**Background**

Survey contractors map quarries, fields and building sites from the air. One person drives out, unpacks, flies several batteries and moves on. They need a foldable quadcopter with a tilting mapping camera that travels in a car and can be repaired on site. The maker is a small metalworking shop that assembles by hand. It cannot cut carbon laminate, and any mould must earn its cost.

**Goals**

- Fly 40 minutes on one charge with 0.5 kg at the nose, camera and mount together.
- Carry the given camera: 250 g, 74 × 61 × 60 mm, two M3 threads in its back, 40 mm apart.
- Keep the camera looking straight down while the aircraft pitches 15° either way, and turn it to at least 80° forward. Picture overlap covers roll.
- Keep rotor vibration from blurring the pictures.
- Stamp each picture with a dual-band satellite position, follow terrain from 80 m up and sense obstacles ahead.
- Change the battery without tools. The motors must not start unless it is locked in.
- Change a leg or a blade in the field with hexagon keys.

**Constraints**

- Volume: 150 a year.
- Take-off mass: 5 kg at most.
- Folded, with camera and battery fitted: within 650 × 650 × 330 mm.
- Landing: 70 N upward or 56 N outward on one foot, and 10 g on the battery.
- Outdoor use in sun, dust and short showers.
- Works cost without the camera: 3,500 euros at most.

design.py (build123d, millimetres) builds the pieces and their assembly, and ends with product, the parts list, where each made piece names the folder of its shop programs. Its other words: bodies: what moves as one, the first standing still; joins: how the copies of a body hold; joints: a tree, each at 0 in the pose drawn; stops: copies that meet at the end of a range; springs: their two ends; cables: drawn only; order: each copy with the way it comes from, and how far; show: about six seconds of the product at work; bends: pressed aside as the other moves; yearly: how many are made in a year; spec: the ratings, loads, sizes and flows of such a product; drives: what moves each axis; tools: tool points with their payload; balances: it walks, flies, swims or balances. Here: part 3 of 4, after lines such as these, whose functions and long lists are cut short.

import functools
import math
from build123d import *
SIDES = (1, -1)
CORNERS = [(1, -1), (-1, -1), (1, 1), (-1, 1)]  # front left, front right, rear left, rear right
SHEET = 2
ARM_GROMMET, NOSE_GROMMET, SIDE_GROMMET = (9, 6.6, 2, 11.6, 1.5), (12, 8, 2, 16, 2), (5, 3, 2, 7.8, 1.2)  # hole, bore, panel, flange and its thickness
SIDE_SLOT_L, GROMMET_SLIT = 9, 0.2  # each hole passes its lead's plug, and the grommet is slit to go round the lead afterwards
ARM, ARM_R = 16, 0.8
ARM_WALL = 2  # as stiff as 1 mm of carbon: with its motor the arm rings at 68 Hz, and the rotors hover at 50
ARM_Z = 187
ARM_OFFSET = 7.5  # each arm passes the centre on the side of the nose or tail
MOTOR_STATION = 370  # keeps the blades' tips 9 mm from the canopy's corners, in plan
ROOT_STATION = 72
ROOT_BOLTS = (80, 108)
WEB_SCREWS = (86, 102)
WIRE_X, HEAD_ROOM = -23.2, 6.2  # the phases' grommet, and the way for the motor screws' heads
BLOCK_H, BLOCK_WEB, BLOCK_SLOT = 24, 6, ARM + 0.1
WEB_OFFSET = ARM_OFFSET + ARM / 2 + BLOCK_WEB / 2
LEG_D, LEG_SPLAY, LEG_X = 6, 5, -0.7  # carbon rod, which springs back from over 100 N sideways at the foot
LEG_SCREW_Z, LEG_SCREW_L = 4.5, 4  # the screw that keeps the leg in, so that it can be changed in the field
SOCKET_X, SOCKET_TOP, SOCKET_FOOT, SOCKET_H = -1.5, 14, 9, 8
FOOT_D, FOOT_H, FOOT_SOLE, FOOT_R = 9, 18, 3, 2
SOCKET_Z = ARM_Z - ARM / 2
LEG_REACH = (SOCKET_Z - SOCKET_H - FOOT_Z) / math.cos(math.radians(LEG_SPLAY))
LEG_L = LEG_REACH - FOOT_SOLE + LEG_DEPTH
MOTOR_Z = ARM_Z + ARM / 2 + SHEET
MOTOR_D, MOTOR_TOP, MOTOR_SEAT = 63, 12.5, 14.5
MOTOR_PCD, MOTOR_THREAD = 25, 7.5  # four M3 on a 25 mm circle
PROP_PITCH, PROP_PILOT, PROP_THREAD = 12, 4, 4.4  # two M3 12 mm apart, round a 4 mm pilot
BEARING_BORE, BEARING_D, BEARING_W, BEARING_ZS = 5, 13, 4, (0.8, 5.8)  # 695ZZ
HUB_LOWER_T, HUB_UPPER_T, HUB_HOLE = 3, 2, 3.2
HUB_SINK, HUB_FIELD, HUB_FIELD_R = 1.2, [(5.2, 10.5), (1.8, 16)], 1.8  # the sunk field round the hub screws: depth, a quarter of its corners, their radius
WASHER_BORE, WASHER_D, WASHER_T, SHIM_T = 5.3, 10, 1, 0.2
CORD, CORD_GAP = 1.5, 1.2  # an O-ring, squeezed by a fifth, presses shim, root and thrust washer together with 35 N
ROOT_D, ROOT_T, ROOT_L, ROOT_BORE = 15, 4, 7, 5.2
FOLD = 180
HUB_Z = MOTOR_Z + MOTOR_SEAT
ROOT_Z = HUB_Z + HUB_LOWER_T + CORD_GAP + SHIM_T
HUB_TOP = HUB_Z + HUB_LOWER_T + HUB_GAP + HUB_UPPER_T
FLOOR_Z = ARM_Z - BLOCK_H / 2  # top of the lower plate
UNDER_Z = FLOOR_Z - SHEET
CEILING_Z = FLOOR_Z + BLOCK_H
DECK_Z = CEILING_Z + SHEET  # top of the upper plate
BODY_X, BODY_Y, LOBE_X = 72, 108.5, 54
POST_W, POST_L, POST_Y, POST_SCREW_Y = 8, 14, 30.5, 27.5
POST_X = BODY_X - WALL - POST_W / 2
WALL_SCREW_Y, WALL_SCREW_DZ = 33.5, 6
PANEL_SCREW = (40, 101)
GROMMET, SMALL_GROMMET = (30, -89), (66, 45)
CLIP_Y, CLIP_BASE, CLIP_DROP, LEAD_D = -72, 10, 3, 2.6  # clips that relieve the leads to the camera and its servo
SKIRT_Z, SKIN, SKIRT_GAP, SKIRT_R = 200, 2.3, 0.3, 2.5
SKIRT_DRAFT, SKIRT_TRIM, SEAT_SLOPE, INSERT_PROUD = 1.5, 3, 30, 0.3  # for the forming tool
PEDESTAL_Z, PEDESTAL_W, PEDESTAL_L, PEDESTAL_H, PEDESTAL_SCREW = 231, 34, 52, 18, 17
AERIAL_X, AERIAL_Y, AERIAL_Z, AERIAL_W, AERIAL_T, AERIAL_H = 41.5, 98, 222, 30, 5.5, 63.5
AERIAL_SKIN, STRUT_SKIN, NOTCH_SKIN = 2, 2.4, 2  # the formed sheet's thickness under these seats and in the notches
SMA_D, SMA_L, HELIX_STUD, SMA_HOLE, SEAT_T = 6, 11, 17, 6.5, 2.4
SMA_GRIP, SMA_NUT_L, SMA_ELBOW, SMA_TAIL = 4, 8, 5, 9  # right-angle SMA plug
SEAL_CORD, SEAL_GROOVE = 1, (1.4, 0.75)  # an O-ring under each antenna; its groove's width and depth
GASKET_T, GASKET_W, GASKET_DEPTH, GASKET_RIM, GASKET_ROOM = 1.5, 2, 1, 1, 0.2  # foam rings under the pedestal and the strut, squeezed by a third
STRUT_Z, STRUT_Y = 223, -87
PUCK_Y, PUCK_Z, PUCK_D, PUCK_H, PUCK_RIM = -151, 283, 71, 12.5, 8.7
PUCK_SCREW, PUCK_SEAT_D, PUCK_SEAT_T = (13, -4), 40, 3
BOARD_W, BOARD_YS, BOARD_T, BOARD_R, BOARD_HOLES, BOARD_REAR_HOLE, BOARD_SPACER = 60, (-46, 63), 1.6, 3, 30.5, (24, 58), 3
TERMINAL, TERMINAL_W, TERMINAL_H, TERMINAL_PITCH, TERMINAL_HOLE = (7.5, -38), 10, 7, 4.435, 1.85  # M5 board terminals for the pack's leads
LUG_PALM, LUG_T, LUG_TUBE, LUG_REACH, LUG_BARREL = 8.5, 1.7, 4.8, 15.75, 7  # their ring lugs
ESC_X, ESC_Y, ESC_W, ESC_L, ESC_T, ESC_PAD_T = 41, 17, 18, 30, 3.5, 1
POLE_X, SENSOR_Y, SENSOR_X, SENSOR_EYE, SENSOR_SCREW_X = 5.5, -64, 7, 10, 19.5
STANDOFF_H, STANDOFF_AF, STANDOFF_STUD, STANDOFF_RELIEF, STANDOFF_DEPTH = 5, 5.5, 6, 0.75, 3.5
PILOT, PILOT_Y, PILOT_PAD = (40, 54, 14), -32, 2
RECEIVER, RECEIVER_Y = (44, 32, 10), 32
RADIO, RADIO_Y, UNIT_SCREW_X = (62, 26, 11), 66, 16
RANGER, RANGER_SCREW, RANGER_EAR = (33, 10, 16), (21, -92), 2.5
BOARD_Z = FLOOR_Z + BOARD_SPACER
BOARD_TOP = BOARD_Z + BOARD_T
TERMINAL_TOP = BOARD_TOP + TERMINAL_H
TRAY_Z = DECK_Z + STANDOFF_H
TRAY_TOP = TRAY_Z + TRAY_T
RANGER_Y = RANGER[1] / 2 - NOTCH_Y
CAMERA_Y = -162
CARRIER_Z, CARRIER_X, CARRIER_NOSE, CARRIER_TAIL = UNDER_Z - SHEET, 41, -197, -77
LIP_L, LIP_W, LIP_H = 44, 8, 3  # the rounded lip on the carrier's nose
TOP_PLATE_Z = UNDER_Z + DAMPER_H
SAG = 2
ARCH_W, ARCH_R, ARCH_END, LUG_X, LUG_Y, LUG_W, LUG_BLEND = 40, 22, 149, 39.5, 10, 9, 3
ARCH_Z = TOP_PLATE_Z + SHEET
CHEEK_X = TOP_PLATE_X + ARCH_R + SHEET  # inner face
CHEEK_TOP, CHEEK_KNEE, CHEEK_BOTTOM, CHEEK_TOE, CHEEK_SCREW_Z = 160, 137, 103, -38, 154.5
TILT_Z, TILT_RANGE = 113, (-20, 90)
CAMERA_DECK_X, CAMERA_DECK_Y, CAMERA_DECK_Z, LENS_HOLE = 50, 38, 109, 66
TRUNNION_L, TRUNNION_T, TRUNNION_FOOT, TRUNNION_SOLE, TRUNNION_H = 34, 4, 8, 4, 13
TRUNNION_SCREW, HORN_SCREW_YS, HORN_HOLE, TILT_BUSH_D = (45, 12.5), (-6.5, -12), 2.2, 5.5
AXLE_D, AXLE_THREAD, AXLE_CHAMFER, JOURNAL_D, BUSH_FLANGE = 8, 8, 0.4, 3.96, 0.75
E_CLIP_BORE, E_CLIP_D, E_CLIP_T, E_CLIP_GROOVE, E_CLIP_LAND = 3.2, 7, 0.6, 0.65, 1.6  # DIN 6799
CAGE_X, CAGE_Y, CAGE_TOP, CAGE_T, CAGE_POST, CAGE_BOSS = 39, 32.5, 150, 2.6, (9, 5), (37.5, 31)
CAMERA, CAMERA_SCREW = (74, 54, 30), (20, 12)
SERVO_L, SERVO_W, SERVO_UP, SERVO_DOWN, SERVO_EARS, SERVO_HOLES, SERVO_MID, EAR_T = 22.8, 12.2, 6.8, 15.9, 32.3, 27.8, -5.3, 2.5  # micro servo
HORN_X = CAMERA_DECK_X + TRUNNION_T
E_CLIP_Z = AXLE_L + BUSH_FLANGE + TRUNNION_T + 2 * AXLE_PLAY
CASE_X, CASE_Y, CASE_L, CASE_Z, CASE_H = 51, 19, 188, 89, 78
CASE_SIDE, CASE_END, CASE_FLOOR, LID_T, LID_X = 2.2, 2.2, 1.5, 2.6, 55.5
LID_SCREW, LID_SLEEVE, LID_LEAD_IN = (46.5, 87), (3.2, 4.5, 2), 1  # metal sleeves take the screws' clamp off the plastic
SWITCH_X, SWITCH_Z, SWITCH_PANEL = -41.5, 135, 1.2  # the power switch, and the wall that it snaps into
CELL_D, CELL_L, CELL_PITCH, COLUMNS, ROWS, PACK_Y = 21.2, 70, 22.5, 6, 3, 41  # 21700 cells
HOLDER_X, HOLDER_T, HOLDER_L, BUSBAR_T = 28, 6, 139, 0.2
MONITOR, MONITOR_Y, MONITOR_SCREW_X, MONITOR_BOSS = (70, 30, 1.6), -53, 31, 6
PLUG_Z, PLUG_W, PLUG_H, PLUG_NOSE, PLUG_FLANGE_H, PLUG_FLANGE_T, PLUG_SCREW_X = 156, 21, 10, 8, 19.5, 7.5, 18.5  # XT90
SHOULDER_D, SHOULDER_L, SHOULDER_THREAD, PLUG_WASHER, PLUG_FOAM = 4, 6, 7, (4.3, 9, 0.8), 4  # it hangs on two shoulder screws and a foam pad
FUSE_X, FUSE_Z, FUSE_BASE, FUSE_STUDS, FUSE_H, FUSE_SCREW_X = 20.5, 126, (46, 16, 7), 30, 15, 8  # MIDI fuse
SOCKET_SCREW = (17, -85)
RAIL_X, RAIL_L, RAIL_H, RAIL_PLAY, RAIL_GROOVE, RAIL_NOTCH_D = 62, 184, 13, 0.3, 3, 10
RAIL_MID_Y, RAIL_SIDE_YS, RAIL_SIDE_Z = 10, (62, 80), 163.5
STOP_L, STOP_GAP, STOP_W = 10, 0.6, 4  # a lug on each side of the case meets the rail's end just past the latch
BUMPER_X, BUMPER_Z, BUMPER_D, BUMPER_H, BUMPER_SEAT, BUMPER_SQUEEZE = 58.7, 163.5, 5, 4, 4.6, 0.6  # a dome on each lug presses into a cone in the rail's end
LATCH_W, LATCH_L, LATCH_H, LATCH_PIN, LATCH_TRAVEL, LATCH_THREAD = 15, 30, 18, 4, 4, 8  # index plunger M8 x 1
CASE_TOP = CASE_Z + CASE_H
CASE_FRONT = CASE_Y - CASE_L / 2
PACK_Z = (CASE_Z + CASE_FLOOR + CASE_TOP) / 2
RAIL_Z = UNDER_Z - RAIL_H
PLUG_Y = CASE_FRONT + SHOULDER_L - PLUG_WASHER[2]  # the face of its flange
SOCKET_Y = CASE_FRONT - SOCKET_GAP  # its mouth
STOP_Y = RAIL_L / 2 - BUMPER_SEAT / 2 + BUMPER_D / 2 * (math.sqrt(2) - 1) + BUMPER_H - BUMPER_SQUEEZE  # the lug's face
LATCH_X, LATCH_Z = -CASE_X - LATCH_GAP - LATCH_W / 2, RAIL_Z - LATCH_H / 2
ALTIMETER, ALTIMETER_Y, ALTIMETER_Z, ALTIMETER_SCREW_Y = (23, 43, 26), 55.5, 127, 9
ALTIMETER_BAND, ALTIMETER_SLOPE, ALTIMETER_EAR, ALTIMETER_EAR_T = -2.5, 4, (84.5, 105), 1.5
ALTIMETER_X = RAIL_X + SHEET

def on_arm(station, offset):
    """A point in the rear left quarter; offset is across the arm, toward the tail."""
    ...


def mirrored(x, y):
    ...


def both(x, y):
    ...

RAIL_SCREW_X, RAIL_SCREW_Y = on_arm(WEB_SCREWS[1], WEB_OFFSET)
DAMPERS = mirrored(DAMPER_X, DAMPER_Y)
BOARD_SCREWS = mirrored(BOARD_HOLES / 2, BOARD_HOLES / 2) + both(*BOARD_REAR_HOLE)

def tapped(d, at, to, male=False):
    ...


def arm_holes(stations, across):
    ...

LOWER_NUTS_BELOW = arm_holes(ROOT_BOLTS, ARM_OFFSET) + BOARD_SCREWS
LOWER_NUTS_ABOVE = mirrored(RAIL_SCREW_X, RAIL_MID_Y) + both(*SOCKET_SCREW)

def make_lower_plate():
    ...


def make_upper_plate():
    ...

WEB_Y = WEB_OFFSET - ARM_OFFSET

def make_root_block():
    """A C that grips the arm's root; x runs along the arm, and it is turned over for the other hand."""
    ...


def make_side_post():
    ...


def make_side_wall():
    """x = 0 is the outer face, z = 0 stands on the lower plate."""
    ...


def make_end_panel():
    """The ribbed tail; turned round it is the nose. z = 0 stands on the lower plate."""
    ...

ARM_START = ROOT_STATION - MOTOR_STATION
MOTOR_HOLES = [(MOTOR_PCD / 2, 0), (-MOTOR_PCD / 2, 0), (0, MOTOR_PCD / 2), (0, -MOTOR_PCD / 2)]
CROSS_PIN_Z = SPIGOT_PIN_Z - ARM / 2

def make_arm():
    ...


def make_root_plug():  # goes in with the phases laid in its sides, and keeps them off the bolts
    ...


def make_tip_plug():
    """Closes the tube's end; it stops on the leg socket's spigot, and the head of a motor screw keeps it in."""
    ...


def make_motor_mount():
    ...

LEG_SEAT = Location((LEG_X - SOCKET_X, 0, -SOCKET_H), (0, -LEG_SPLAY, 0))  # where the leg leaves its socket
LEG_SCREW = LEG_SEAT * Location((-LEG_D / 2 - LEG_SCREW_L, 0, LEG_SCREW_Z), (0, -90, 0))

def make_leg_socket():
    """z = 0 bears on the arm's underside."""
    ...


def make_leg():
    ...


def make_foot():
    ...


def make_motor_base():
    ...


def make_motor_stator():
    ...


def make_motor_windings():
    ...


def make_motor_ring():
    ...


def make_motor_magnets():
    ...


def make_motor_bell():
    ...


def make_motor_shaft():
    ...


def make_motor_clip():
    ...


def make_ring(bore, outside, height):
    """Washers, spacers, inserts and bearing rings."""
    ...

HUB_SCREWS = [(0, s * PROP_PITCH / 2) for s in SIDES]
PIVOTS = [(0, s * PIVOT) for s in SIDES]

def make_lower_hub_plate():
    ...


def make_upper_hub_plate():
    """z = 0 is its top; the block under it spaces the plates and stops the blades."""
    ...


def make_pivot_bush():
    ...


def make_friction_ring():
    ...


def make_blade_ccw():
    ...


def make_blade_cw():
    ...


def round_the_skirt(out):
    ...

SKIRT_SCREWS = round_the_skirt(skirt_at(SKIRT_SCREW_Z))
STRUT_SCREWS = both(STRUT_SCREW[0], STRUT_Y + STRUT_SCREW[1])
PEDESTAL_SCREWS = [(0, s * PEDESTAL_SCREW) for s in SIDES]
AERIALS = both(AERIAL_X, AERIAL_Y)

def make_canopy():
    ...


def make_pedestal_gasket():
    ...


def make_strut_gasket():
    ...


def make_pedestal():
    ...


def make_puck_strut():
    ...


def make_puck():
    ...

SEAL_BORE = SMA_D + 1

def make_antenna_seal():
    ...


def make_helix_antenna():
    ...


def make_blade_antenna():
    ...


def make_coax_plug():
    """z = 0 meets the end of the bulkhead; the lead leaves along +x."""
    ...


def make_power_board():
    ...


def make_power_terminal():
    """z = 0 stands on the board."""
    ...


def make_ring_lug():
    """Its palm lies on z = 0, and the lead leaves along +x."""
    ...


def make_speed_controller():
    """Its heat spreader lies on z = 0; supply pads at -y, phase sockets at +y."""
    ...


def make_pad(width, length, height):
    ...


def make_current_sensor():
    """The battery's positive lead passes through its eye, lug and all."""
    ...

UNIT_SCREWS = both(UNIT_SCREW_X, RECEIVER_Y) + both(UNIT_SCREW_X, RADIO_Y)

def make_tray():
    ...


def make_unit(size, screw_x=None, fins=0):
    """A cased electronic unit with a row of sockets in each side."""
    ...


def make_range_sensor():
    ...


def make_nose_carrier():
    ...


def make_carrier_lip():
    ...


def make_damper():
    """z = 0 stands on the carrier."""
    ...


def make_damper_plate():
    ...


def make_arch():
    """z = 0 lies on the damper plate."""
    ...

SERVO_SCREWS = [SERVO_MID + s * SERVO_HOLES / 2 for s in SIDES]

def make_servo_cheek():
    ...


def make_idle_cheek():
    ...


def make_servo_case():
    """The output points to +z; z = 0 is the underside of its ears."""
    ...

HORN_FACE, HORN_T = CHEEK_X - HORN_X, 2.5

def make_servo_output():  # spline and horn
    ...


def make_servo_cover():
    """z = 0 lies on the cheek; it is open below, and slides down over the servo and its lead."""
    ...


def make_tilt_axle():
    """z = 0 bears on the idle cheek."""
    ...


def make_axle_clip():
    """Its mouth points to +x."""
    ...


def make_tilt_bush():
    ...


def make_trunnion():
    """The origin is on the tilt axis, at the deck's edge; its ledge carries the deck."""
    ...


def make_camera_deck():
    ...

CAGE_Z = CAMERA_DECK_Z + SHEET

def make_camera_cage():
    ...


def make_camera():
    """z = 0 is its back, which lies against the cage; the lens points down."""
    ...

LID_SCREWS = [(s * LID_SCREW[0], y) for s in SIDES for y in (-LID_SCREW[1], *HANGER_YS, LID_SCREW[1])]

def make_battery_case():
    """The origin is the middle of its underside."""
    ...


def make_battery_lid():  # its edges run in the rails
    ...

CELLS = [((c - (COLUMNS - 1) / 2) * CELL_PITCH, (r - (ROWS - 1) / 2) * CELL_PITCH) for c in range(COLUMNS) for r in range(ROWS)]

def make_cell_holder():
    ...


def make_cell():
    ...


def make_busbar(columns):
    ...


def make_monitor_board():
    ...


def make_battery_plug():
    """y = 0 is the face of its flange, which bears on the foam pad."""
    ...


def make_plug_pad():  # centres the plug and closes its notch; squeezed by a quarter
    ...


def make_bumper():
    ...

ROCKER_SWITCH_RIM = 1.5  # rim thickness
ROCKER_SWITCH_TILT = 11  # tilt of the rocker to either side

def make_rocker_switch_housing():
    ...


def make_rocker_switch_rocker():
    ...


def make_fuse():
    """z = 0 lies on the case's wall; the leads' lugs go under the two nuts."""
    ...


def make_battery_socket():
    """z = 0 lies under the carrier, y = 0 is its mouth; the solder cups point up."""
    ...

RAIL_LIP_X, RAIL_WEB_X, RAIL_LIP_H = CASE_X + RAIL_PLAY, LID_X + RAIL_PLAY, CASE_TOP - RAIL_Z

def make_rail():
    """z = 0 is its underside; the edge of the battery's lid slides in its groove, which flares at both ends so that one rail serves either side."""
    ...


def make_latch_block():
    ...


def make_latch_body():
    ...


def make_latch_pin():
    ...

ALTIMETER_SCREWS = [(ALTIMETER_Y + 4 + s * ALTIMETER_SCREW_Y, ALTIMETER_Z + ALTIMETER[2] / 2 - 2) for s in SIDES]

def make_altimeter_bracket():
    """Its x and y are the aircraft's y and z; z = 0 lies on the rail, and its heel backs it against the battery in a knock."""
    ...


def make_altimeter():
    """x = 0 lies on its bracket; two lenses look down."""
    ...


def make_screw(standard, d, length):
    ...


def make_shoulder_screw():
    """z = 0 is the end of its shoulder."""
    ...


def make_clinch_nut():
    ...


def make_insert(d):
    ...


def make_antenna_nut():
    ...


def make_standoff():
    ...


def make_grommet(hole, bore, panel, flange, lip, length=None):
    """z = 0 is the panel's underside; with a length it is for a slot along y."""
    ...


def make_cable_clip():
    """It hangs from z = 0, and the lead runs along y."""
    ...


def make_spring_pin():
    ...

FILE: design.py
# ---------------------------------------------------------------- places

FLIP = Rot(180, 0, 0)
FACING_X = Plane.YZ.location  # a piece's x and y become the aircraft's y and z
HANDS = [sx * sy for sx, sy in CORNERS]  # 1 turns anticlockwise from above
ARMS = [Location((*p, 0), (0, 0, math.degrees(math.atan2(sy, sx)))) for p, (sx, sy) in zip(mirrored(*on_arm(MOTOR_STATION, ARM_OFFSET)), CORNERS)]
LEG_FOOT = Pos(SOCKET_X, 0, SOCKET_Z) * LEG_SEAT * Pos(0, 0, -LEG_REACH)
SERVO = Plane((CHEEK_X, CAMERA_Y, TILT_Z), (0, 1, 0), (-1, 0, 0)).location
SWITCH = Plane((SWITCH_X, CASE_Y + CASE_L / 2, SWITCH_Z), (0, 0, 1), (0, 1, 0)).location
ROCKER = SWITCH * Pos(0, 0, ROCKER_SWITCH_RIM / 2)
TURNS = [Rot(0, 0, 0), Rot(0, 0, 180)]
FACING_NOSE, TO_NOSE = Rot(90, 0, 0), Rot(0, 0, -90)  # a piece's z, or its x, points to the nose


def at(points, z, turn=Location()):
    return [Pos(x, y, z) * turn for x, y in points]


def on_arms(*places):
    return [arm * place for arm in ARMS for place in places]


def at_camera(places):
    return [Pos(0, CAMERA_Y, 0) * place for place in places]


def outward(s):
    return Rot(0, s * 90, 0)


def blade_places(hand):
    return [arm * Pos(x, y, ROOT_Z) * Rot(0, 0, 180) for arm, h in zip(ARMS, HANDS) if h == hand for x, y in PIVOTS]


MOTORS = on_arms(Pos(0, 0, MOTOR_Z))
BEARINGS = on_arms(*[Pos(0, 0, MOTOR_Z + z) for z in BEARING_ZS])
CELL_PLACES = [Pos(0, PACK_Y + y, PACK_Z + z) * outward(1 if k // ROWS % 2 == 0 else -1) * Pos(0, 0, -CELL_L / 2) for k, (y, z) in enumerate(CELLS)]
LINKS = [(-1, -2), (1, -1), (-1, 0), (1, 1), (-1, 2)]  # the side of each series link, and its place in columns
END_BARS = [(1, -2.5), (1, 2.5)]  # the pack's plus and minus


def busbar_places(bars):
    return [Pos(s * CELL_L / 2 - (s < 0) * BUSBAR_T, PACK_Y + k * CELL_PITCH, PACK_Z) * FACING_X for s, k in bars]


LID_PLACES = [(x, y + CASE_Y) for x, y in LID_SCREWS]
MONITOR_Z = CASE_Z + CASE_FLOOR + MONITOR_BOSS
CHEEK_SCREWS = [(sx, CAMERA_Y + sy * LUG_Y) for sx, sy in CORNERS]
HELIX_Z = PEDESTAL_Z + PEDESTAL_H
COAX_PLUGS = at(AERIALS, AERIAL_Z - SMA_L, TO_NOSE) + [Pos(0, 0, HELIX_Z - HELIX_STUD)]

# Screws, inserts and nuts: name, standard, places. Screws that join only metal get medium-strength threadlocker; those in or near plastic, which it would crack, have a nylon patch
FASTENERS = {
    "Root bolt": ("ISO4762 M3x30", at(arm_holes(ROOT_BOLTS, ARM_OFFSET), DECK_Z)),
    "Lower frame screw": ("ISO7380 M3x8", at(arm_holes(WEB_SCREWS[:1], WEB_OFFSET) + mirrored(POST_X, POST_SCREW_Y), UNDER_Z, FLIP)),
    "Upper frame screw": ("ISO7380 M3x8", at(arm_holes(WEB_SCREWS[:1], WEB_OFFSET), DECK_Z)),
    "Wall screw": ("ISO7380 M2.5x8", [Pos(sx * BODY_X, sy * WALL_SCREW_Y, ARM_Z + s * WALL_SCREW_DZ) * outward(sx) for sx, sy in CORNERS for s in SIDES]),
    "Tail screw": ("ISO7380 M3x6", at(both(*PANEL_SCREW), UNDER_Z, FLIP)),
    "Nose screw": ("ISO7380 M3x8", at(both(PANEL_SCREW[0], -PANEL_SCREW[1]), CARRIER_Z, FLIP)),
    "Canopy screw": ("ISO10642 M2x6", SKIRT_SCREWS),
    "Tube motor screw": ("ISO4762 M3x10", on_arms(*at(MOTOR_HOLES[:2], ARM_Z + ARM / 2 - ARM_WALL, FLIP))),
    "Side motor screw": ("ISO4762 M3x8", on_arms(*at(MOTOR_HOLES[2:], MOTOR_Z - SHEET, FLIP))),
    "Leg screw": (f"ISO7380 M2.5x{LEG_SCREW_L}", on_arms(Pos(SOCKET_X, 0, SOCKET_Z) * LEG_SCREW)),
    "Hub screw": ("ISO7380 M3x14", on_arms(*at(HUB_SCREWS, HUB_TOP - HUB_SINK))),
    "Pivot screw": ("ISO4762 M3x12", on_arms(*at(PIVOTS, HUB_TOP))),
    "Board screw": ("ISO4762 M3x8", at(BOARD_SCREWS, BOARD_TOP)),
    "Terminal screw": ("ISO7380 M5x6", at(both(*TERMINAL), TERMINAL_TOP + LUG_T)),
    "Current sensor screw": ("ISO7380 M3x6", at([(SENSOR_SCREW_X, SENSOR_Y + s * 4) for s in SIDES], UNDER_Z, FLIP)),
    "Range sensor screw": ("ISO7380 M3x6", at(both(*RANGER_SCREW), DECK_Z + RANGER_EAR)),
    "Tray screw": ("ISO7380 M3x6", at(mirrored(POST_X, POST_SCREW_Y), TRAY_TOP)),
    "Unit screw": ("ISO7380 M3x8", at(UNIT_SCREWS, TRAY_Z, FLIP)),
    "Pedestal screw": ("ISO7380 M3x6", at(PEDESTAL_SCREWS, PEDESTAL_Z - SKIN, FLIP)),
    "Strut screw": ("ISO7380 M3x6", at(STRUT_SCREWS, STRUT_Z - STRUT_SKIN, FLIP)),
    "Puck screw": ("ISO7380 M3x8", at(both(PUCK_SCREW[0], PUCK_Y + PUCK_SCREW[1]), PUCK_Z - PUCK_SEAT_T, FLIP)),
    "Lug screw": ("ISO7380 M3x6", at_camera(at(mirrored(LUG_X, LUG_Y), ARCH_Z + SHEET))),
    "Cheek screw": ("ISO7380 M3x6", [Pos(s * (CHEEK_X + SHEET), y, CHEEK_SCREW_Z) * outward(s) for s, y in CHEEK_SCREWS]),
    "Servo screw": ("TAPPING 2.2x9.5", [SERVO * Pos(x, 0, EAR_T) for x in SERVO_SCREWS]),
    "Horn screw": ("ISO10642 M2x6", [Pos(CAMERA_DECK_X + 0.06, CAMERA_Y + y, TILT_Z) * outward(-1) for y in HORN_SCREW_YS]),
    "Axle screw": ("ISO7380 M3x8", [Pos(-CHEEK_X - SHEET, CAMERA_Y, TILT_Z) * outward(-1)]),

    "Trunnion screw": ("ISO7380 M3x8", at_camera(at(mirrored(*TRUNNION_SCREW), CAMERA_DECK_Z - TRUNNION_SOLE, FLIP))),
    "Cage screw": ("ISO7380 M3x6", at_camera(at(mirrored(*CAGE_BOSS), CAMERA_DECK_Z, FLIP))),
    "Camera screw": ("ISO7380 M3x8", at_camera(at(both(*CAMERA_SCREW), CAGE_TOP))),
    "Socket screw": ("ISO7380 M3x8", at(both(*SOCKET_SCREW), CARRIER_Z - 2.5, FLIP)),
    "Rail end screw": ("ISO7380 M3x20", at(mirrored(RAIL_SCREW_X, RAIL_SCREW_Y), RAIL_Z, FLIP)),
    "Rail middle screw": ("ISO7380 M3x18", at([(RAIL_SCREW_X, s * RAIL_MID_Y) for s in SIDES], RAIL_Z, FLIP)),
    "Latch screw": ("ISO4762 M3x35", at([(-RAIL_SCREW_X, s * RAIL_MID_Y) for s in SIDES], RAIL_Z - LATCH_H, FLIP)),
    "Bracket screw": ("ISO7380 M3x10", [Pos(ALTIMETER_X, y, RAIL_SIDE_Z) * outward(1) for y in RAIL_SIDE_YS]),
    "Altimeter screw": ("ISO7380 M3x8", [Pos(RAIL_X, y, z) * outward(-1) for y, z in ALTIMETER_SCREWS]),
    "Ear screw": ("ISO7380 M3x5", [Pos(ALTIMETER_X + ALTIMETER_EAR_T, *ALTIMETER_EAR) * outward(1)]),
    "Lid screw": ("ISO7380 M3x6", at(LID_PLACES, CASE_TOP + LID_SLEEVE[2])),
    "Monitor screw": ("ISO7380 M3x6", at(both(MONITOR_SCREW_X, MONITOR_Y), MONITOR_Z + MONITOR[2])),
    "Fuse screw": ("ISO7380 M3x6", [Pos(FUSE_X + s * FUSE_SCREW_X, CASE_FRONT, FUSE_Z) * FACING_NOSE for s in SIDES]),
    "Lower nut": ("CLINCH M3", at(LOWER_NUTS_BELOW, UNDER_Z, FLIP)),
    "Upper nut": ("CLINCH M3", at(LOWER_NUTS_ABOVE, FLOOR_Z)),
    "Range sensor nut": ("CLINCH M3", at(both(*RANGER_SCREW), CEILING_Z, FLIP)),
    "Lug nut": ("CLINCH M3", at_camera(at(mirrored(LUG_X, LUG_Y), TOP_PLATE_Z, FLIP))),
    "Cheek nut": ("CLINCH M3", [Pos(s * (CHEEK_X - SHEET), y, CHEEK_SCREW_Z) * outward(-s) for s, y in CHEEK_SCREWS]),
    "Deck nut": ("CLINCH M3", at_camera(at(mirrored(*TRUNNION_SCREW), CAGE_Z))),
    "Ear nut": ("CLINCH M3", [Pos(RAIL_X, *ALTIMETER_EAR) * outward(-1)]),
    "Skirt insert": ("INSERT M2x4", round_the_skirt(INSERT_PROUD)),
    "Panel insert": ("INSERT M3x4", at(mirrored(*PANEL_SCREW), FLOOR_Z, FLIP)),
    "Pedestal insert": ("INSERT M3x4", at(PEDESTAL_SCREWS, PEDESTAL_Z, FLIP)),
    "Strut insert": ("INSERT M3x4", at(STRUT_SCREWS, STRUT_Z, FLIP)),
    "Cage insert": ("INSERT M3x4", at_camera(at(mirrored(*CAGE_BOSS), CAGE_Z, FLIP))),
    "Lid insert": ("INSERT M3x4", at(LID_PLACES, CASE_TOP)),
    "Monitor insert": ("INSERT M3x4", at(both(MONITOR_SCREW_X, MONITOR_Y), MONITOR_Z)),
}


def placed(piece, places):
    return [place * piece for place in places]


def fitted(name):
    """The copies of one kind of fastener."""
    bought, places = FASTENERS[name]
    standard, size = bought.split()
    if standard == "CLINCH":
        return placed(make_clinch_nut(), places)
    d, length = map(float, size.lstrip("M").split("x"))
    return placed(make_insert(d) if standard == "INSERT" else make_screw(standard, d, length), places)


if __name__ == "__main__":
    assembly = Compound(children=[
        Pos(0, 0, UNDER_Z) * make_lower_plate(),  # Lower plate-1
        Pos(0, 0, CEILING_Z) * make_upper_plate(),  # Upper plate-1
        *placed(make_root_block(), [arm * Location((ARM_START, 0, ARM_Z), (90 - 90 * hand, 0, 0)) for arm, hand in zip(ARMS, HANDS)]),  # Root block
        *placed(make_side_post(), [Location((sx * POST_X, sy * POST_Y, ARM_Z), (90 - 90 * sy, 0, 0)) for sx, sy in CORNERS]),  # Side post
        *placed(make_side_wall(), [turn * Pos(BODY_X, 0, FLOOR_Z) for turn in TURNS]),  # Side wall
        *placed(make_end_panel(), [turn * Pos(0, 0, FLOOR_Z) for turn in reversed(TURNS)]),  # End panel
        *placed(make_grommet(*NOSE_GROMMET), at(both(*GROMMET), UNDER_Z)),  # Grommet
        *placed(make_grommet(*SIDE_GROMMET, SIDE_SLOT_L), at(both(*SMALL_GROMMET), UNDER_Z)),  # Small grommet
        *placed(make_grommet(*ARM_GROMMET), on_arms(Pos(WIRE_X, 0, ARM_Z + ARM / 2 - ARM_WALL))),  # Arm grommet
        *placed(make_cable_clip(), at(both(GROMMET[0], CLIP_Y), CEILING_Z)),  # Cable clip
        *placed(make_arm(), on_arms(Pos(0, 0, ARM_Z))),  # Arm
        *placed(make_root_plug(), on_arms(Pos(ARM_START, 0, ARM_Z))),  # Root plug
        *placed(make_tip_plug(), on_arms(Pos(0, 0, ARM_Z))),  # Tip plug
        *placed(make_motor_mount(), on_arms(Pos(0, 0, MOTOR_Z - SHEET))),  # Motor mount
        *placed(make_leg_socket(), on_arms(Pos(SOCKET_X, 0, SOCKET_Z))),  # Leg socket
        *placed(make_spring_pin(), on_arms(Pos(SOCKET_X, -ARM / 2, ARM_Z + CROSS_PIN_Z) * Rot(90, 0, 0))),  # Leg pin
        *placed(make_leg(), on_arms(LEG_FOOT * Pos(0, 0, FOOT_SOLE))),  # Leg
        *placed(make_foot(), on_arms(LEG_FOOT)),  # Foot
        *placed(make_motor_base(), MOTORS),  # Motor base
        *placed(make_motor_stator(), MOTORS),  # Motor stator
        *placed(make_motor_windings(), MOTORS),  # Motor windings
        *placed(make_ring(7.8, BEARING_D, BEARING_W), BEARINGS),  # Motor bearing outer ring
        *placed(make_ring(BEARING_BORE, 7.7, BEARING_W), BEARINGS),  # Motor bearing inner ring
        *placed(make_motor_shaft(), MOTORS),  # Motor shaft
        *placed(make_motor_clip(), MOTORS),  # Motor clip
        *placed(make_motor_magnets(), MOTORS),  # Motor magnets
        *placed(make_motor_ring(), MOTORS),  # Motor ring
        *placed(make_motor_bell(), MOTORS),  # Motor bell
        *placed(make_lower_hub_plate(), on_arms(Pos(0, 0, HUB_Z))),  # Lower hub plate
        *placed(make_upper_hub_plate(), on_arms(Pos(0, 0, HUB_TOP))),  # Upper hub plate
        *placed(make_pivot_bush(), on_arms(*at(PIVOTS, HUB_Z + HUB_LOWER_T))),  # Pivot bush
        *placed(make_friction_ring(), on_arms(*at(PIVOTS, HUB_Z + HUB_LOWER_T + CORD_GAP / 2))),  # Friction ring
        *placed(make_ring(WASHER_BORE, WASHER_D, SHIM_T), on_arms(*at(PIVOTS, ROOT_Z - SHIM_T))),  # Shim
        *placed(make_ring(WASHER_BORE, WASHER_D, WASHER_T), on_arms(*at(PIVOTS, ROOT_Z + ROOT_T))),  # Thrust washer
        *placed(make_blade_cw(), blade_places(-1)),  # Blade CW
        *placed(make_blade_ccw(), blade_places(1)),  # Blade CCW
        Pos(0, 0, SKIRT_Z) * make_canopy(),  # Canopy-1
        Pos(0, 0, PEDESTAL_Z) * make_pedestal(),  # Pedestal-1
        Pos(0, 0, PEDESTAL_Z + GASKET_DEPTH - GASKET_T) * make_pedestal_gasket(),  # Pedestal gasket-1
        Pos(0, 0, HELIX_Z) * make_helix_antenna(),  # Helix antenna-1
        *placed(make_blade_antenna(), at(AERIALS, AERIAL_Z)),  # Radio antenna
        *placed(make_antenna_nut(), at(AERIALS, AERIAL_Z - AERIAL_SKIN, FLIP) + at([(0, 0)], HELIX_Z - SEAT_T, FLIP)),  # Antenna nut
        *placed(make_antenna_seal(), at(AERIALS, AERIAL_Z + SEAL_GROOVE[1] / 2) + at([(0, 0)], HELIX_Z + SEAL_GROOVE[1] / 2)),  # Antenna seal
        *placed(make_coax_plug(), COAX_PLUGS),  # Coax plug
        Pos(0, STRUT_Y, STRUT_Z) * make_puck_strut(),  # Puck strut-1
        Pos(0, STRUT_Y, STRUT_Z + GASKET_DEPTH - GASKET_T) * make_strut_gasket(),  # Strut gasket-1
        Pos(0, PUCK_Y, PUCK_Z) * make_puck(),  # GPS puck-1
        Pos(0, 0, BOARD_Z) * make_power_board(),  # Power board-1
        *placed(make_ring(3.2, 6, BOARD_SPACER), at(BOARD_SCREWS, FLOOR_Z)),  # Board spacer
        *placed(make_power_terminal(), at(both(*TERMINAL), BOARD_TOP)),  # Power terminal
        *placed(make_ring_lug(), at(both(*TERMINAL), TERMINAL_TOP, TO_NOSE)),  # Ring lug
        *placed(make_pad(ESC_W, ESC_L, ESC_PAD_T), at(mirrored(ESC_X, ESC_Y), FLOOR_Z)),  # Thermal pad
        *placed(make_speed_controller(), [Location((sx * ESC_X, sy * ESC_Y, FLOOR_Z + ESC_PAD_T), (0, 0, 90 - 90 * sy)) for sx, sy in CORNERS]),  # Speed controller
        Pos(0, SENSOR_Y, FLOOR_Z) * make_current_sensor(),  # Current sensor-1
        *placed(make_standoff(), at(mirrored(POST_X, POST_SCREW_Y), DECK_Z)),  # Standoff
        Pos(0, 0, TRAY_Z) * make_tray(),  # Tray-1
        Pos(0, PILOT_Y, TRAY_TOP) * make_pad(PILOT[0] - 6, PILOT[1] - 6, PILOT_PAD),  # Autopilot pad-1
        Pos(0, PILOT_Y, TRAY_TOP + PILOT_PAD) * make_unit(PILOT),  # Autopilot-1
        Pos(0, RECEIVER_Y, TRAY_TOP) * make_unit(RECEIVER, UNIT_SCREW_X),  # Survey receiver-1
        Pos(0, RADIO_Y, TRAY_TOP) * make_unit(RADIO, UNIT_SCREW_X, 13),  # Radio-1
        Pos(0, RANGER_Y, DECK_Z) * make_range_sensor(),  # Range sensor-1
        Pos(0, 0, CARRIER_Z) * make_nose_carrier(),  # Nose carrier-1
        Pos(0, CARRIER_NOSE + LIP_W / 2, UNDER_Z) * make_carrier_lip(),  # Carrier lip-1
        *placed(make_damper(), at_camera(at(DAMPERS, UNDER_Z))),  # Damper
        Pos(0, CAMERA_Y, TOP_PLATE_Z) * make_damper_plate(),  # Damper plate-1
        *placed(make_arch(), [Pos(0, CAMERA_Y, ARCH_Z) * turn for turn in TURNS]),  # Arch
        Pos(CHEEK_X, CAMERA_Y, TILT_Z) * FACING_X * make_servo_cheek(),  # Servo cheek-1
        Pos(-CHEEK_X - SHEET, CAMERA_Y, TILT_Z) * FACING_X * make_idle_cheek(),  # Idle cheek-1
        SERVO * make_servo_case(),  # Servo case-1
        SERVO * make_servo_output(),  # Servo output-1
        Pos(CHEEK_X + SHEET, CAMERA_Y + SERVO_MID, TILT_Z) * FACING_X * make_servo_cover(),  # Servo cover-1
        Pos(-CHEEK_X, CAMERA_Y, TILT_Z) * outward(1) * make_tilt_axle(),  # Tilt axle-1
        Pos(E_CLIP_Z - CHEEK_X, CAMERA_Y, TILT_Z) * outward(1) * make_axle_clip(),  # Axle clip-1
        Pos(-HORN_X, CAMERA_Y, TILT_Z) * outward(-1) * make_tilt_bush(),  # Tilt bush-1
        *placed(make_trunnion(), [Pos(0, CAMERA_Y, TILT_Z) * turn * Pos(CAMERA_DECK_X, 0, 0) for turn in TURNS]),  # Trunnion
        Pos(0, CAMERA_Y, CAMERA_DECK_Z) * make_camera_deck(),  # Camera deck-1
        Pos(0, CAMERA_Y, CAGE_Z) * make_camera_cage(),  # Camera cage-1
        Pos(0, CAMERA_Y, CAGE_TOP - CAGE_T) * make_camera(),  # Camera-1
        *placed(make_rail(), [Pos(0, 0, RAIL_Z) * turn for turn in TURNS]),  # Rail
        Pos(LATCH_X, 0, LATCH_Z) * make_latch_block(),  # Latch block-1
        Pos(LATCH_X - LATCH_W / 2, 0, LATCH_Z) * outward(-1) * make_latch_body(),  # Latch body-1
        Pos(LATCH_X - LATCH_W / 2, 0, LATCH_Z) * outward(-1) * make_latch_pin(),  # Latch pin-1
        Pos(0, SOCKET_Y, CARRIER_Z) * make_battery_socket(),  # Battery socket-1
        Pos(RAIL_X, 0, 0) * FACING_X * make_altimeter_bracket(),  # Altimeter bracket-1
        Pos(ALTIMETER_X, ALTIMETER_Y, ALTIMETER_Z) * make_altimeter(),  # Altimeter-1
        Pos(0, CASE_Y, CASE_Z) * make_battery_case(),  # Battery case-1
        Pos(0, CASE_Y, CASE_TOP) * make_battery_lid(),  # Battery lid-1
        *placed(make_ring(*LID_SLEEVE), at(LID_PLACES, CASE_TOP)),  # Lid sleeve
        *placed(make_bumper(), at(both(BUMPER_X, STOP_Y), BUMPER_Z, FACING_NOSE)),  # Bumper
        SWITCH * make_rocker_switch_housing(),  # Switch housing-1
        SWITCH * make_rocker_switch_rocker(),  # Switch rocker-1
        *placed(make_cell_holder(), [Pos(s * HOLDER_X - HOLDER_T / 2, PACK_Y, PACK_Z) * FACING_X for s in SIDES]),  # Cell holder
        *placed(make_cell(), CELL_PLACES),  # Cell
        *placed(make_busbar(2), busbar_places(LINKS)),  # Series busbar
        *placed(make_busbar(1), busbar_places(END_BARS)),  # End busbar
        Pos(0, MONITOR_Y, MONITOR_Z) * make_monitor_board(),  # Battery monitor-1
        Pos(0, PLUG_Y, PLUG_Z) * make_battery_plug(),  # Battery plug-1
        Pos(0, PLUG_Y, PLUG_Z) * FACING_NOSE * make_plug_pad(),  # Plug pad-1
        *placed(make_ring(*PLUG_WASHER), at(both(PLUG_SCREW_X, CASE_FRONT), PLUG_Z, FACING_NOSE)),  # Plug washer
        *placed(make_shoulder_screw(), at(both(PLUG_SCREW_X, PLUG_Y), PLUG_Z, FACING_NOSE)),  # Plug screw
        Pos(FUSE_X, CASE_FRONT + CASE_END, FUSE_Z) * Rot(-90, 0, 0) * make_fuse(),  # Fuse-1
        *fitted("Root bolt"),  # Root bolt
        *fitted("Lower frame screw"),  # Lower frame screw
        *fitted("Upper frame screw"),  # Upper frame screw
        *fitted("Wall screw"),  # Wall screw
        *fitted("Tail screw"),  # Tail screw
        *fitted("Nose screw"),  # Nose screw
        *fitted("Canopy screw"),  # Canopy screw
        *fitted("Tube motor screw"),  # Tube motor screw
        *fitted("Side motor screw"),  # Side motor screw
        *fitted("Leg screw"),  # Leg screw
        *fitted("Hub screw"),  # Hub screw
        *fitted("Pivot screw"),  # Pivot screw
        *fitted("Board screw"),  # Board screw
        *fitted("Terminal screw"),  # Terminal screw
        *fitted("Current sensor screw"),  # Current sensor screw
        *fitted("Range sensor screw"),  # Range sensor screw
        *fitted("Tray screw"),  # Tray screw
        *fitted("Unit screw"),  # Unit screw
        *fitted("Pedestal screw"),  # Pedestal screw
        *fitted("Strut screw"),  # Strut screw
        *fitted("Puck screw"),  # Puck screw
        *fitted("Lug screw"),  # Lug screw
        *fitted("Cheek screw"),  # Cheek screw
        *fitted("Servo screw"),  # Servo screw
        *fitted("Horn screw"),  # Horn screw
        *fitted("Axle screw"),  # Axle screw
        *fitted("Trunnion screw"),  # Trunnion screw
        *fitted("Cage screw"),  # Cage screw
        *fitted("Camera screw"),  # Camera screw
        *fitted("Socket screw"),  # Socket screw
        *fitted("Rail end screw"),  # Rail end screw
        *fitted("Rail middle screw"),  # Rail middle screw
        *fitted("Latch screw"),  # Latch screw
        *fitted("Bracket screw"),  # Bracket screw
        *fitted("Altimeter screw"),  # Altimeter screw
        *fitted("Ear screw"),  # Ear screw
        *fitted("Lid screw"),  # Lid screw
        *fitted("Monitor screw"),  # Monitor screw
        *fitted("Fuse screw"),  # Fuse screw
        *fitted("Lower nut"),  # Lower nut
        *fitted("Upper nut"),  # Upper nut
        *fitted("Range sensor nut"),  # Range sensor nut
        *fitted("Lug nut"),  # Lug nut
        *fitted("Cheek nut"),  # Cheek nut
        *fitted("Deck nut"),  # Deck nut
        *fitted("Ear nut"),  # Ear nut
        *fitted("Skirt insert"),  # Skirt insert
        *fitted("Panel insert"),  # Panel insert
        *fitted("Pedestal insert"),  # Pedestal insert
        *fitted("Strut insert"),  # Strut insert
        *fitted("Cage insert"),  # Cage insert
        *fitted("Lid insert"),  # Lid insert
        *fitted("Monitor insert"),  # Monitor insert
    ])

# ---------------------------------------------------------------- product

ROTORS = ["front left", "front right", "rear left", "rear right"]
X, Y, Z = [1, 0, 0], [0, 1, 0], [0, 0, 1]
LEFT, RIGHT, FRONT, REAR, ABOVE, BELOW = X, [-1, 0, 0], [0, -1, 0], Y, Z, [0, 0, -1]


def names(piece, count=None, start=0):
    return [f"{piece}-{start + k + 1}" for k in range(count or len(FASTENERS[piece][1]))]


def of_arm(piece, k, each=1):
    return names(piece, each, k * each)


def blades_of(k):
    return of_arm("Blade CCW" if HANDS[k] > 0 else "Blade CW", HANDS[:k].count(HANDS[k]), 2)


def axis_of(place, way=(0, 0, 1)):
    return [round(v, 4) for v in (place * Pos(*way)).position - place.position]


def put(copies, way, travel=30):
    return {"put": [copies] if isinstance(copies, str) else copies, "from": way, "travel": travel}


def drive(piece, start=0, count=None):
    """Steps that bring fasteners in along their own axes."""
    ways = {}
    for k, place in list(enumerate(FASTENERS[piece][1]))[start:][:count]:
        ways.setdefault(tuple(axis_of(place)), []).append(f"{piece}-{k + 1}")
    length = 4 if "x" not in FASTENERS[piece][0] else float(FASTENERS[piece][0].split("x")[1])
    return [put(copies, list(way), length + 1) for way, copies in ways.items()]


def group(name, *steps):
    return {"group": name, "steps": list(steps)}


def made(folder, material, finish, threads=None):
    return {"folder": folder, "material": material, "finish": finish, **({"threads": threads} if threads else {})}


def bought(name, material, finish, grams, threads=None, **more):
    return {"bought": name, "material": material, "finish": finish, "grams": grams, **({"threads": threads} if threads else {}), **more}


def blind(points, z, depth):
    return [tapped(3, (x, y, z), (x, y, z + depth)) for x, y in points]


ALU, ALU_SHEET, ALU_HARD, STAINLESS = "aluminium 6061-T6", "aluminium 5052-H32", "aluminium 7075-T6", "stainless steel 303"
ANODISED, BLACK, GREY, ORANGE = "#262626 anodised aluminium", "#262626 plastic", "#3a3a3a plastic", "#f0952a plastic"
MOTOR = "brushless outrunner motor 5505, 300 KV, 24N28P, 6S, 22 A 500 W, shaft 5"
SERVO_NAME = "micro servo 13 g, metal gears, output on two ball bearings, one-arm horn, 5 V 0.8 A, 0.18 N m"
PLUNGER = "index plunger M8x1, pin 4, travel 4, with rest position and position sensor"
SWITCH_NAME = "rectangular rocker switch 15 x 10.5, cut-out 13.5 x 8.5, 1-pole, 3 A"
HALF_BLOCK = BLOCK_H / 2

PIECES = {
    "Lower plate": made("lower_plate", ALU, ANODISED),
    "Upper plate": made("upper_plate", ALU, ANODISED),
    "Root block": made("root_block", ALU, ANODISED, [tapped(3, (s - ROOT_STATION, WEB_Y, t * HALF_BLOCK), (s - ROOT_STATION, WEB_Y, 0)) for s in WEB_SCREWS for t in SIDES]),
    "Side post": made("side_post", ALU, ANODISED, [
        *[tapped(3, (0, POST_SCREW_Y - POST_Y, t * HALF_BLOCK), (0, POST_SCREW_Y - POST_Y, 0)) for t in SIDES],
        *[tapped(2.5, (POST_W / 2, WALL_SCREW_Y - POST_Y, t * WALL_SCREW_DZ), (-POST_W / 2, WALL_SCREW_Y - POST_Y, t * WALL_SCREW_DZ)) for t in SIDES],
    ]),
    "Side wall": made("side_wall", "ASA", GREY),
    "End panel": made("end_panel", "ASA", BLACK),
    "Grommet": bought("split rubber grommet for a 12 mm hole, 12 x 8, 2 mm panel", "rubber", "black rubber", 0.95, flexible=True),
    "Arm grommet": bought("split rubber grommet for a 9 mm hole, 9 x 6.6, 2 mm panel", "rubber", "black rubber", 0.33, flexible=True),
    "Cable clip": bought("self-adhesive cable clip 10 x 10, nylon, for a 2.6 mm lead", "nylon", "white plastic", 0.2),
    "Small grommet": bought("split oval rubber grommet for a 9 x 5 slot, 2 mm panel", "rubber", "black rubber", 0.2, flexible=True),
    "Arm": made("arm", ALU, "#2e2e2e anodised aluminium"),
    "Root plug": made("root_plug", "ASA", BLACK),
    "Tip plug": made("tip_plug", "ASA", BLACK),
    "Motor mount": made("motor_mount", ALU, ANODISED),
    "Leg socket": made("leg_socket", ALU, ANODISED, [tapped(2.5, *[(LEG_SCREW * Pos(0, 0, -z)).position for z in (1.3, LEG_SCREW_L)])]),
    "Leg pin": bought("slotted spring pin ISO 8752 3 x 16, heavy duty, 6.32 kN", "spring steel", "oiled spring steel", 0.53, flexible=True),
    "Leg": bought(f"pultruded carbon fibre rod {LEG_D} mm, cut to {LEG_L:.0f}", "carbon fibre", BLACK, 8),
    "Foot": made("foot", "rubber EPDM", "black rubber"),
    "Motor base": bought(MOTOR, "aluminium 7075", ANODISED, 18, blind(MOTOR_HOLES, 0, MOTOR_THREAD)),
    "Motor stator": bought(MOTOR, "silicon steel", "#3f6b3a paint", 31),
    "Motor windings": bought(MOTOR, "copper", "copper", 24),
    "Motor bearing outer ring": bought(MOTOR, "bearing steel", "steel", 1.6),
    "Motor bearing inner ring": bought(MOTOR, "bearing steel", "steel", 0.7),
    "Motor shaft": bought(MOTOR, "stainless steel", "steel", 3),
    "Motor clip": bought(MOTOR, "spring steel", "blackened steel", 0.1),
    "Motor magnets": bought(MOTOR, "NdFeB", "nickel", 11),
    "Motor ring": bought(MOTOR, "steel", "#262626 paint", 18),
    "Motor bell": bought(MOTOR, "aluminium 7075", ANODISED, 14, blind(HUB_SCREWS, MOTOR_SEAT, -PROP_THREAD)),
    "Lower hub plate": made("lower_hub_plate", ALU_HARD, ANODISED, blind(PIVOTS, 0, HUB_LOWER_T)),
    "Upper hub plate": made("upper_hub_plate", ALU_HARD, ANODISED),
    "Pivot bush": made("pivot_bush", STAINLESS, "stainless steel"),
    "Thrust washer": bought("ptfe washer M5, 5.3 x 10 x 1", "ptfe", "white plastic", 0.12),
    "Friction ring": {"bought": "ORING 5x1.5"},
    "Shim": bought("shim washer 5.3 x 10 x 0.2, stainless", "stainless steel", "bright steel", 0.09),
    "Blade CW": made("blade_cw", "PA6-GF30", GREY),
    "Blade CCW": made("blade_ccw", "PA6-GF30", GREY),  # blades are paired to 0.02 g, and each propeller is balanced on its hub
    "Canopy": made("canopy", "ASA", ORANGE),
    "Pedestal": made("pedestal", "ASA", BLACK),
    "Pedestal gasket": made("pedestal_gasket", "foam", "dark grey foam"),  # closed cells
    "Helix antenna": bought("helical GNSS antenna L1/L2, 28 x 45, long SMA bulkhead", "PC", GREY, 19, [tapped(6, (0, 0, 0), (0, 0, -HELIX_STUD), True)]),
    "Radio antenna": bought("blade antenna 2.4 GHz, SMA bulkhead", "ABS", BLACK, 9, [tapped(6, (0, 0, 0), (0, 0, -SMA_L), True)]),
    "Antenna seal": {"bought": f"ORING {SEAL_BORE}x{SEAL_CORD}"},
    "Coax plug": bought("right-angle SMA plug for 1.8 mm coax", "brass", "brass", 3, [tapped(6, (0, 0, SMA_GRIP), (0, 0, 0))]),
    "Antenna nut": {"bought": "ISO4035 M6x0.75"},
    "Puck strut": made("puck_strut", "ASA", ORANGE),
    "Strut gasket": made("strut_gasket", "foam", "dark grey foam"),
    "GPS puck": bought("GNSS and compass puck, CAN, 5 V 0.6 W", "PC", GREY, 49, blind(both(*PUCK_SCREW), 0, 6)),
    "Power board": made("power_board", "FR4", "#1c1c1c plastic"),
    "Board spacer": bought("round spacer M3 x 3, bore 3.2, outside 6, nylon", "nylon", "white plastic", 0.07),
    "Power terminal": bought("board screw terminal M5, 10 x 10, nine solder pins, 85 A", "brass", "tin", 5, [tapped(5, (0, 0, TERMINAL_H), (0, 0, 1.5))]),
    "Ring lug": bought("bare ring terminal 4 mm2, M5", "copper, tinned", "tin", 1.5),
    "Thermal pad": bought("self-adhesive thermal pad 18 x 30 x 1", "silicone", "#8fa9c4 rubber", 1),
    "Speed controller": bought("brushless speed controller 45 A, 6S 25.2 V, DShot, settable current limit, XT30 lead, bullet sockets", "FR4", "#1d3f66 plastic", 12),
    "Current sensor": bought("Hall current sensor 100 A, 5 V, through-hole", "PBT", "#2456a4 plastic", 10, blind([(SENSOR_SCREW_X, s * 4) for s in SIDES], 0, 6)),
    "Standoff": bought("male-female hexagon standoff M3 x 5 + 6, 5.5 across flats, brass", "brass", "brass", 1.23, [tapped(3, (0, 0, -STANDOFF_RELIEF), (0, 0, -STANDOFF_STUD), True), *blind([(0, 0)], STANDOFF_H, -STANDOFF_DEPTH)]),
    "Tray": made("tray", "phenolic laminate", "#9aa86a plastic"),
    "Autopilot pad": bought("self-adhesive damping foam pad 34 x 48 x 2", "foam", "dark grey foam", 0.5),
    "Autopilot": bought("autopilot with gyros, accelerometers and barometer, two supply inputs, current-limited ports, 5 V 2.5 W", "aluminium", "#d86a1c paint", 40),
    "Survey receiver": bought("dual-band GNSS receiver with event input, 5 V 1 W", "aluminium", "#5a6068 paint", 25, blind(both(UNIT_SCREW_X, 0), 0, 6)),
    "Radio": bought("command and video radio 2.4 GHz, 12 V 4 W", "aluminium", "aluminium", 40, blind(both(UNIT_SCREW_X, 0), 0, 6)),
    "Range sensor": bought("forward range sensor, 5 V 0.4 W", "PC", "#2c2c30 plastic", 6),
    "Nose carrier": made("nose_carrier", ALU, ANODISED),
    "Carrier lip": made("carrier_lip", "ASA", BLACK),
    "Damper": bought("gimbal damper ball 15 x 10 for 10 mm holes", "silicone", "#303030 rubber", 1.8, flexible=True),
    "Damper plate": made("damper_plate", ALU, "#3a3a3a anodised aluminium"),
    "Arch": made("arch", ALU_SHEET, ANODISED),
    "Servo cheek": made("servo_cheek", ALU, ANODISED),
    "Idle cheek": made("idle_cheek", ALU, ANODISED),
    "Servo case": bought(SERVO_NAME, "PA6", BLACK, 12.7),
    "Servo output": bought(SERVO_NAME, "aluminium", ANODISED, 2, [tapped(2, (x, 0, HORN_FACE), (x, 0, HORN_FACE - HORN_T)) for x in HORN_SCREW_YS]),

    "Servo cover": made("servo_cover", "ASA", BLACK),
    "Tilt axle": made("tilt_axle", STAINLESS, "stainless steel", blind([(0, 0)], 0, AXLE_THREAD)),
    "Axle clip": {"bought": f"DIN6799 {E_CLIP_BORE}"},
    "Tilt bush": bought("flanged plain bush 4 x 5.5 x 4, flange 9.5, plastic", "filled pa6 with solid lubricant", "dark grey plastic", 0.12),
    "Trunnion": made("trunnion", ALU, ANODISED),
    "Camera deck": made("camera_deck", ALU, ANODISED),
    "Camera cage": made("camera_cage", "ASA", BLACK),
    "Camera": bought("mapping camera 24 MP APS-C with 20 mm lens, trigger input, shutter and video outputs, 12 V 4 W", "magnesium", "#262626 paint", 250, blind(both(*CAMERA_SCREW), 0, -7)),
    "Rail": made("rail", "acetal (POM)", BLACK, [tapped(3, (RAIL_X, y, RAIL_SIDE_Z - RAIL_Z), (RAIL_LIP_X, y, RAIL_SIDE_Z - RAIL_Z)) for y in RAIL_SIDE_YS]),
    "Latch block": made("latch_block", ALU, ANODISED, [tapped(8, (-LATCH_W / 2, 0, 0), (LATCH_W / 2, 0, 0))]),
    "Latch body": bought(PLUNGER, "zinc steel", "zinc steel", 7, [tapped(8, (0, 0, -1), (0, 0, -LATCH_W), True)]),
    "Latch pin": bought(PLUNGER, "steel pin, blackened, with a pa6 knob", "black", 6),
    "Battery socket": bought("XT90 panel socket with two signal pins, right-angle, male pins, 40 A, 90 A peak", "PA6", BLACK, 14),
    "Altimeter bracket": made("altimeter_bracket", ALU_SHEET, ANODISED),
    "Altimeter": bought("laser altimeter 100 m, 5 V 0.6 W", "PC", BLACK, 30, [tapped(3, (0, y - ALTIMETER_Y, z - ALTIMETER_Z), (7, y - ALTIMETER_Y, z - ALTIMETER_Z)) for y, z in ALTIMETER_SCREWS]),
    "Battery case": made("battery_case", "ABS V0", "#262626 paint"),  # against sunlight
    "Battery lid": made("battery_lid", "ABS V0", BLACK),
    "Lid sleeve": bought("round spacer M3 x 2, bore 3.2, outside 4.5, brass", "brass", "nickel", 0.13),
    "Bumper": bought("self-adhesive dome bumper 5 x 4, soft silicone", "silicone", "black rubber", 0.07, flexible=True),
    "Switch housing": bought(SWITCH_NAME, "pa66", "black plastic", 1.4),
    "Switch rocker": bought(SWITCH_NAME, "pa66", "black plastic", 0.5),
    "Cell holder": made("cell_holder", "ABS V0", BLACK),
    "Cell": bought("lithium-ion cell 21700, 3.6 V 5 Ah, 25 A, sleeved, with an insulating ring round its plus", "nickel-plated steel", "#3f8f6b plastic", 68),
    "Series busbar": bought("nickel-plated copper busbar for 2 x 3 cells 21700, 0.2 thick", "copper", "nickel", 3),
    "End busbar": bought("nickel-plated copper busbar for 1 x 3 cells 21700, 0.2 thick", "copper", "nickel", 1.2),
    "Battery monitor": bought("battery protection board 6S 120 A with balancer, thermistor, precharge, switch input and CAN", "FR4", "#1f6b3a paint", 20),
    "Fuse": bought("MIDI fuse 80 A 58 V in its holder, M5 studs", "PA6", BLACK, 20, blind(both(FUSE_SCREW_X, 0), 0, 5)),
    "Battery plug": bought("XT90 panel plug with two signal pins, shrouded female contacts, 40 A, 90 A peak", "PA6", "#e0b020 plastic", 13, [tapped(3, (x, 0, 0), (x, PLUG_FLANGE_T, 0)) for x, _ in both(PLUG_SCREW_X, 0)]),
    "Plug pad": made("plug_pad", "foam", "dark grey foam"),
    "Plug washer": {"bought": "ISO7089 M4"},
    "Plug screw": bought("shoulder screw 4 x 6, M3, 12.9", "alloy steel 12.9", "blackened steel", 1.7, [tapped(3, (0, 0, -1.5), (0, 0, -SHOULDER_THREAD), True)]),
    **{name: {"bought": size, **({"finish": "blackened steel"} if size.startswith("ISO") else {})} for name, (size, _) in FASTENERS.items()},
    "Puck screw": bought("button-head screw M3 x 8, hexagon socket, brass", "brass", "brass", 0.7, [tapped(3, (0, 0, 0), (0, 0, -8), True)]),  # steel could be magnetised, close to the compass
}


def motor_fixed(k):
    return [*(f"Motor {part}-{k + 1}" for part in ("base", "stator", "windings")), *of_arm("Motor bearing outer ring", k, 2)]


def motor_turning(k):
    return [*(f"Motor {part}-{k + 1}" for part in ("bell", "ring", "magnets", "shaft", "clip")), *of_arm("Motor bearing inner ring", k, 2)]


def hub(k):
    pairs = ("Pivot bush", "Friction ring", "Shim", "Thrust washer", "Hub screw", "Pivot screw")
    return [f"Lower hub plate-{k + 1}", f"Upper hub plate-{k + 1}", *(copy for piece in pairs for copy in of_arm(piece, k, 2))]


BLADES = [(f"{rotor} blade {j + 1}", k, j) for k, rotor in enumerate(ROTORS) for j in (0, 1)]
BODIES = {
    "frame": ["Lower plate-1"],
    **{f"{rotor} rotor": motor_turning(k) + hub(k) for k, rotor in enumerate(ROTORS)},
    **{name: [blades_of(k)[j]] for name, k, j in BLADES},
    "cradle": [
        "Damper plate-1", *names("Arch", 2), "Servo cheek-1", "Idle cheek-1", "Servo case-1", "Servo cover-1", "Tilt axle-1", "Axle clip-1",
        *(copy for piece in ("Lug screw", "Lug nut", "Cheek screw", "Cheek nut", "Servo screw", "Axle screw") for copy in names(piece)),
    ],
    "camera": [
        "Camera-1", "Camera cage-1", "Camera deck-1", *names("Trunnion", 2), "Servo output-1", "Tilt bush-1",
        *(copy for piece in ("Horn screw", "Trunnion screw", "Deck nut", "Cage screw", "Cage insert", "Camera screw") for copy in names(piece)),
    ],
    "battery": [
        "Battery case-1", "Battery lid-1", "Battery monitor-1", "Battery plug-1", "Fuse-1", *names("Cell holder", 2), *names("Cell", len(CELLS)), *names("Series busbar", len(LINKS)), *names("End busbar", 2),
        "Switch housing-1", "Plug pad-1", *names("Plug washer", 2), *names("Plug screw", 2), *names("Bumper", 2), *names("Lid sleeve", len(LID_SCREWS)),
        *(copy for piece in ("Lid screw", "Lid insert", "Monitor screw", "Monitor insert", "Fuse screw") for copy in names(piece)),
    ],
    "rocker": ["Switch rocker-1"],
    "latch": ["Latch pin-1"],
}

BUSBARS = list(zip(names("Series busbar", len(LINKS)) + names("End busbar", 2), LINKS + END_BARS))
JOINS = [
    *[[f"Foot-{k}", f"Leg-{k}", "press"] for k in range(1, 5)],
    *[[f"Leg pin-{k}", f"Leg socket-{k}", "press"] for k in range(1, 5)],
    *[[f"Arm grommet-{k}", f"Arm-{k}", "snap"] for k in range(1, 5)],
    *[[nut, "Lower plate-1", "press"] for nut in names("Lower nut") + names("Upper nut")],
    *[[nut, "Upper plate-1", "press"] for nut in names("Range sensor nut")],
    *[[nut, "Damper plate-1", "press"] for nut in names("Lug nut")],
    *[[nut, f"Arch-{1 if s > 0 else 2}", "press"] for nut, (s, _) in zip(names("Cheek nut"), CHEEK_SCREWS)],
    *[[nut, "Camera deck-1", "press"] for nut in names("Deck nut")],
    ["Ear nut-1", "Altimeter bracket-1", "press"],
    # The knurled inserts are melted into the plastic
    *[[insert, host, "press"] for insert, host in zip(names("Skirt insert"), 2 * names("Side wall", 2) + 2 * ["End panel-1"] + 2 * ["End panel-2"])],
    *[[insert, host, "press"] for insert, host in zip(names("Panel insert"), 2 * ["End panel-1"] + 2 * ["End panel-2"])],
    *[[insert, host, "press"] for piece, host in (("Pedestal insert", "Pedestal-1"), ("Strut insert", "Puck strut-1"), ("Cage insert", "Camera cage-1"), ("Lid insert", "Battery case-1"), ("Monitor insert", "Battery case-1")) for insert in names(piece)],
    *[[grommet, "Lower plate-1", "snap"] for grommet in names("Grommet", 2) + names("Small grommet", 2)],
    *[[damper, "Nose carrier-1", "snap"] for damper in names("Damper", 4)],  # their upper necks snap into the damper plate alike
    *[[f"Thermal pad-{k}", other, "glue"] for k in range(1, 5) for other in ("Lower plate-1", f"Speed controller-{k}")],
    *[[clip, "Upper plate-1", "glue"] for clip in names("Cable clip", 2)],
    ["Autopilot pad-1", "Tray-1", "glue"],
    ["Autopilot pad-1", "Autopilot-1", "glue"],
    *[[terminal, "Power board-1", "solder"] for terminal in names("Power terminal", 2)],
    ["Carrier lip-1", "Nose carrier-1", "glue"],
    ["Tilt bush-1", "Trunnion-2", "press"],
    ["Axle clip-1", "Tilt axle-1", "snap"],
    ["Switch housing-1", "Battery case-1", "snap"],
    *[[bumper, "Battery case-1", "glue"] for bumper in names("Bumper", 2)],
    *[[cell, holder, "glue"] for cell in names("Cell", len(CELLS)) for holder in names("Cell holder", 2)],
    *[[bar, f"Cell-{n + 1}", "weld"] for bar, (_, k) in BUSBARS for n, (y, _) in enumerate(CELLS) if abs(y / CELL_PITCH - k) < 0.6],
]

OVERFOLD = 1.5  # the root's flank meets the hub's block
JOINTS = [
    *[{"name": f"{rotor} rotor", "type": "hinge", "on": "frame", "moves": f"{rotor} rotor", "at": list(MOTORS[k].position), "axis": [0, 0, HANDS[k]]} for k, rotor in enumerate(ROTORS)],
    *[
        {
            "name": name, "type": "hinge", "on": f"{ROTORS[k]} rotor", "moves": name, "at": list((ARMS[k] * Pos(*PIVOTS[j], ROOT_Z)).position), "axis": [0, 0, -SIDES[j]],
            "range": [-OVERFOLD, FOLD + OVERFOLD], "holds_by": [f"Shim-{2 * k + j + 1}", blades_of(k)[j]],  # 43 N mm, three times the blade's weight on its longest lever
        }
        for name, k, j in BLADES
    ],
    # The cradle floats in every direction on its dampers, with no guide; only its rise and fall is a joint
    {"name": "suspension", "type": "slide", "on": "frame", "moves": "cradle", "at": [0, CAMERA_Y, TOP_PLATE_Z], "axis": Z, "range": [-SAG, SAG]},
    {"name": "camera tilt", "type": "hinge", "on": "cradle", "moves": "camera", "at": [0, CAMERA_Y, TILT_Z], "axis": RIGHT, "range": list(TILT_RANGE)},
    {"name": "latch", "type": "slide", "on": "frame", "moves": "latch", "at": [LATCH_X, 0, LATCH_Z], "axis": RIGHT, "range": [0, LATCH_TRAVEL]},
    {"name": "battery", "type": "slide", "on": "frame", "moves": "battery", "at": [0, CASE_Y, CASE_TOP], "axis": REAR, "range": [-STOP_GAP, RAIL_L / 2 - CASE_FRONT], "comes_out": True, "after": {"latch": LATCH_TRAVEL}, "holds_by": ["Latch pin-1", "Battery case-1"]},
    {"name": "power switch", "type": "hinge", "on": "battery", "moves": "rocker", "at": list(ROCKER.position), "axis": axis_of(ROCKER, Y), "range": [0, 2 * ROCKER_SWITCH_TILT]},
]
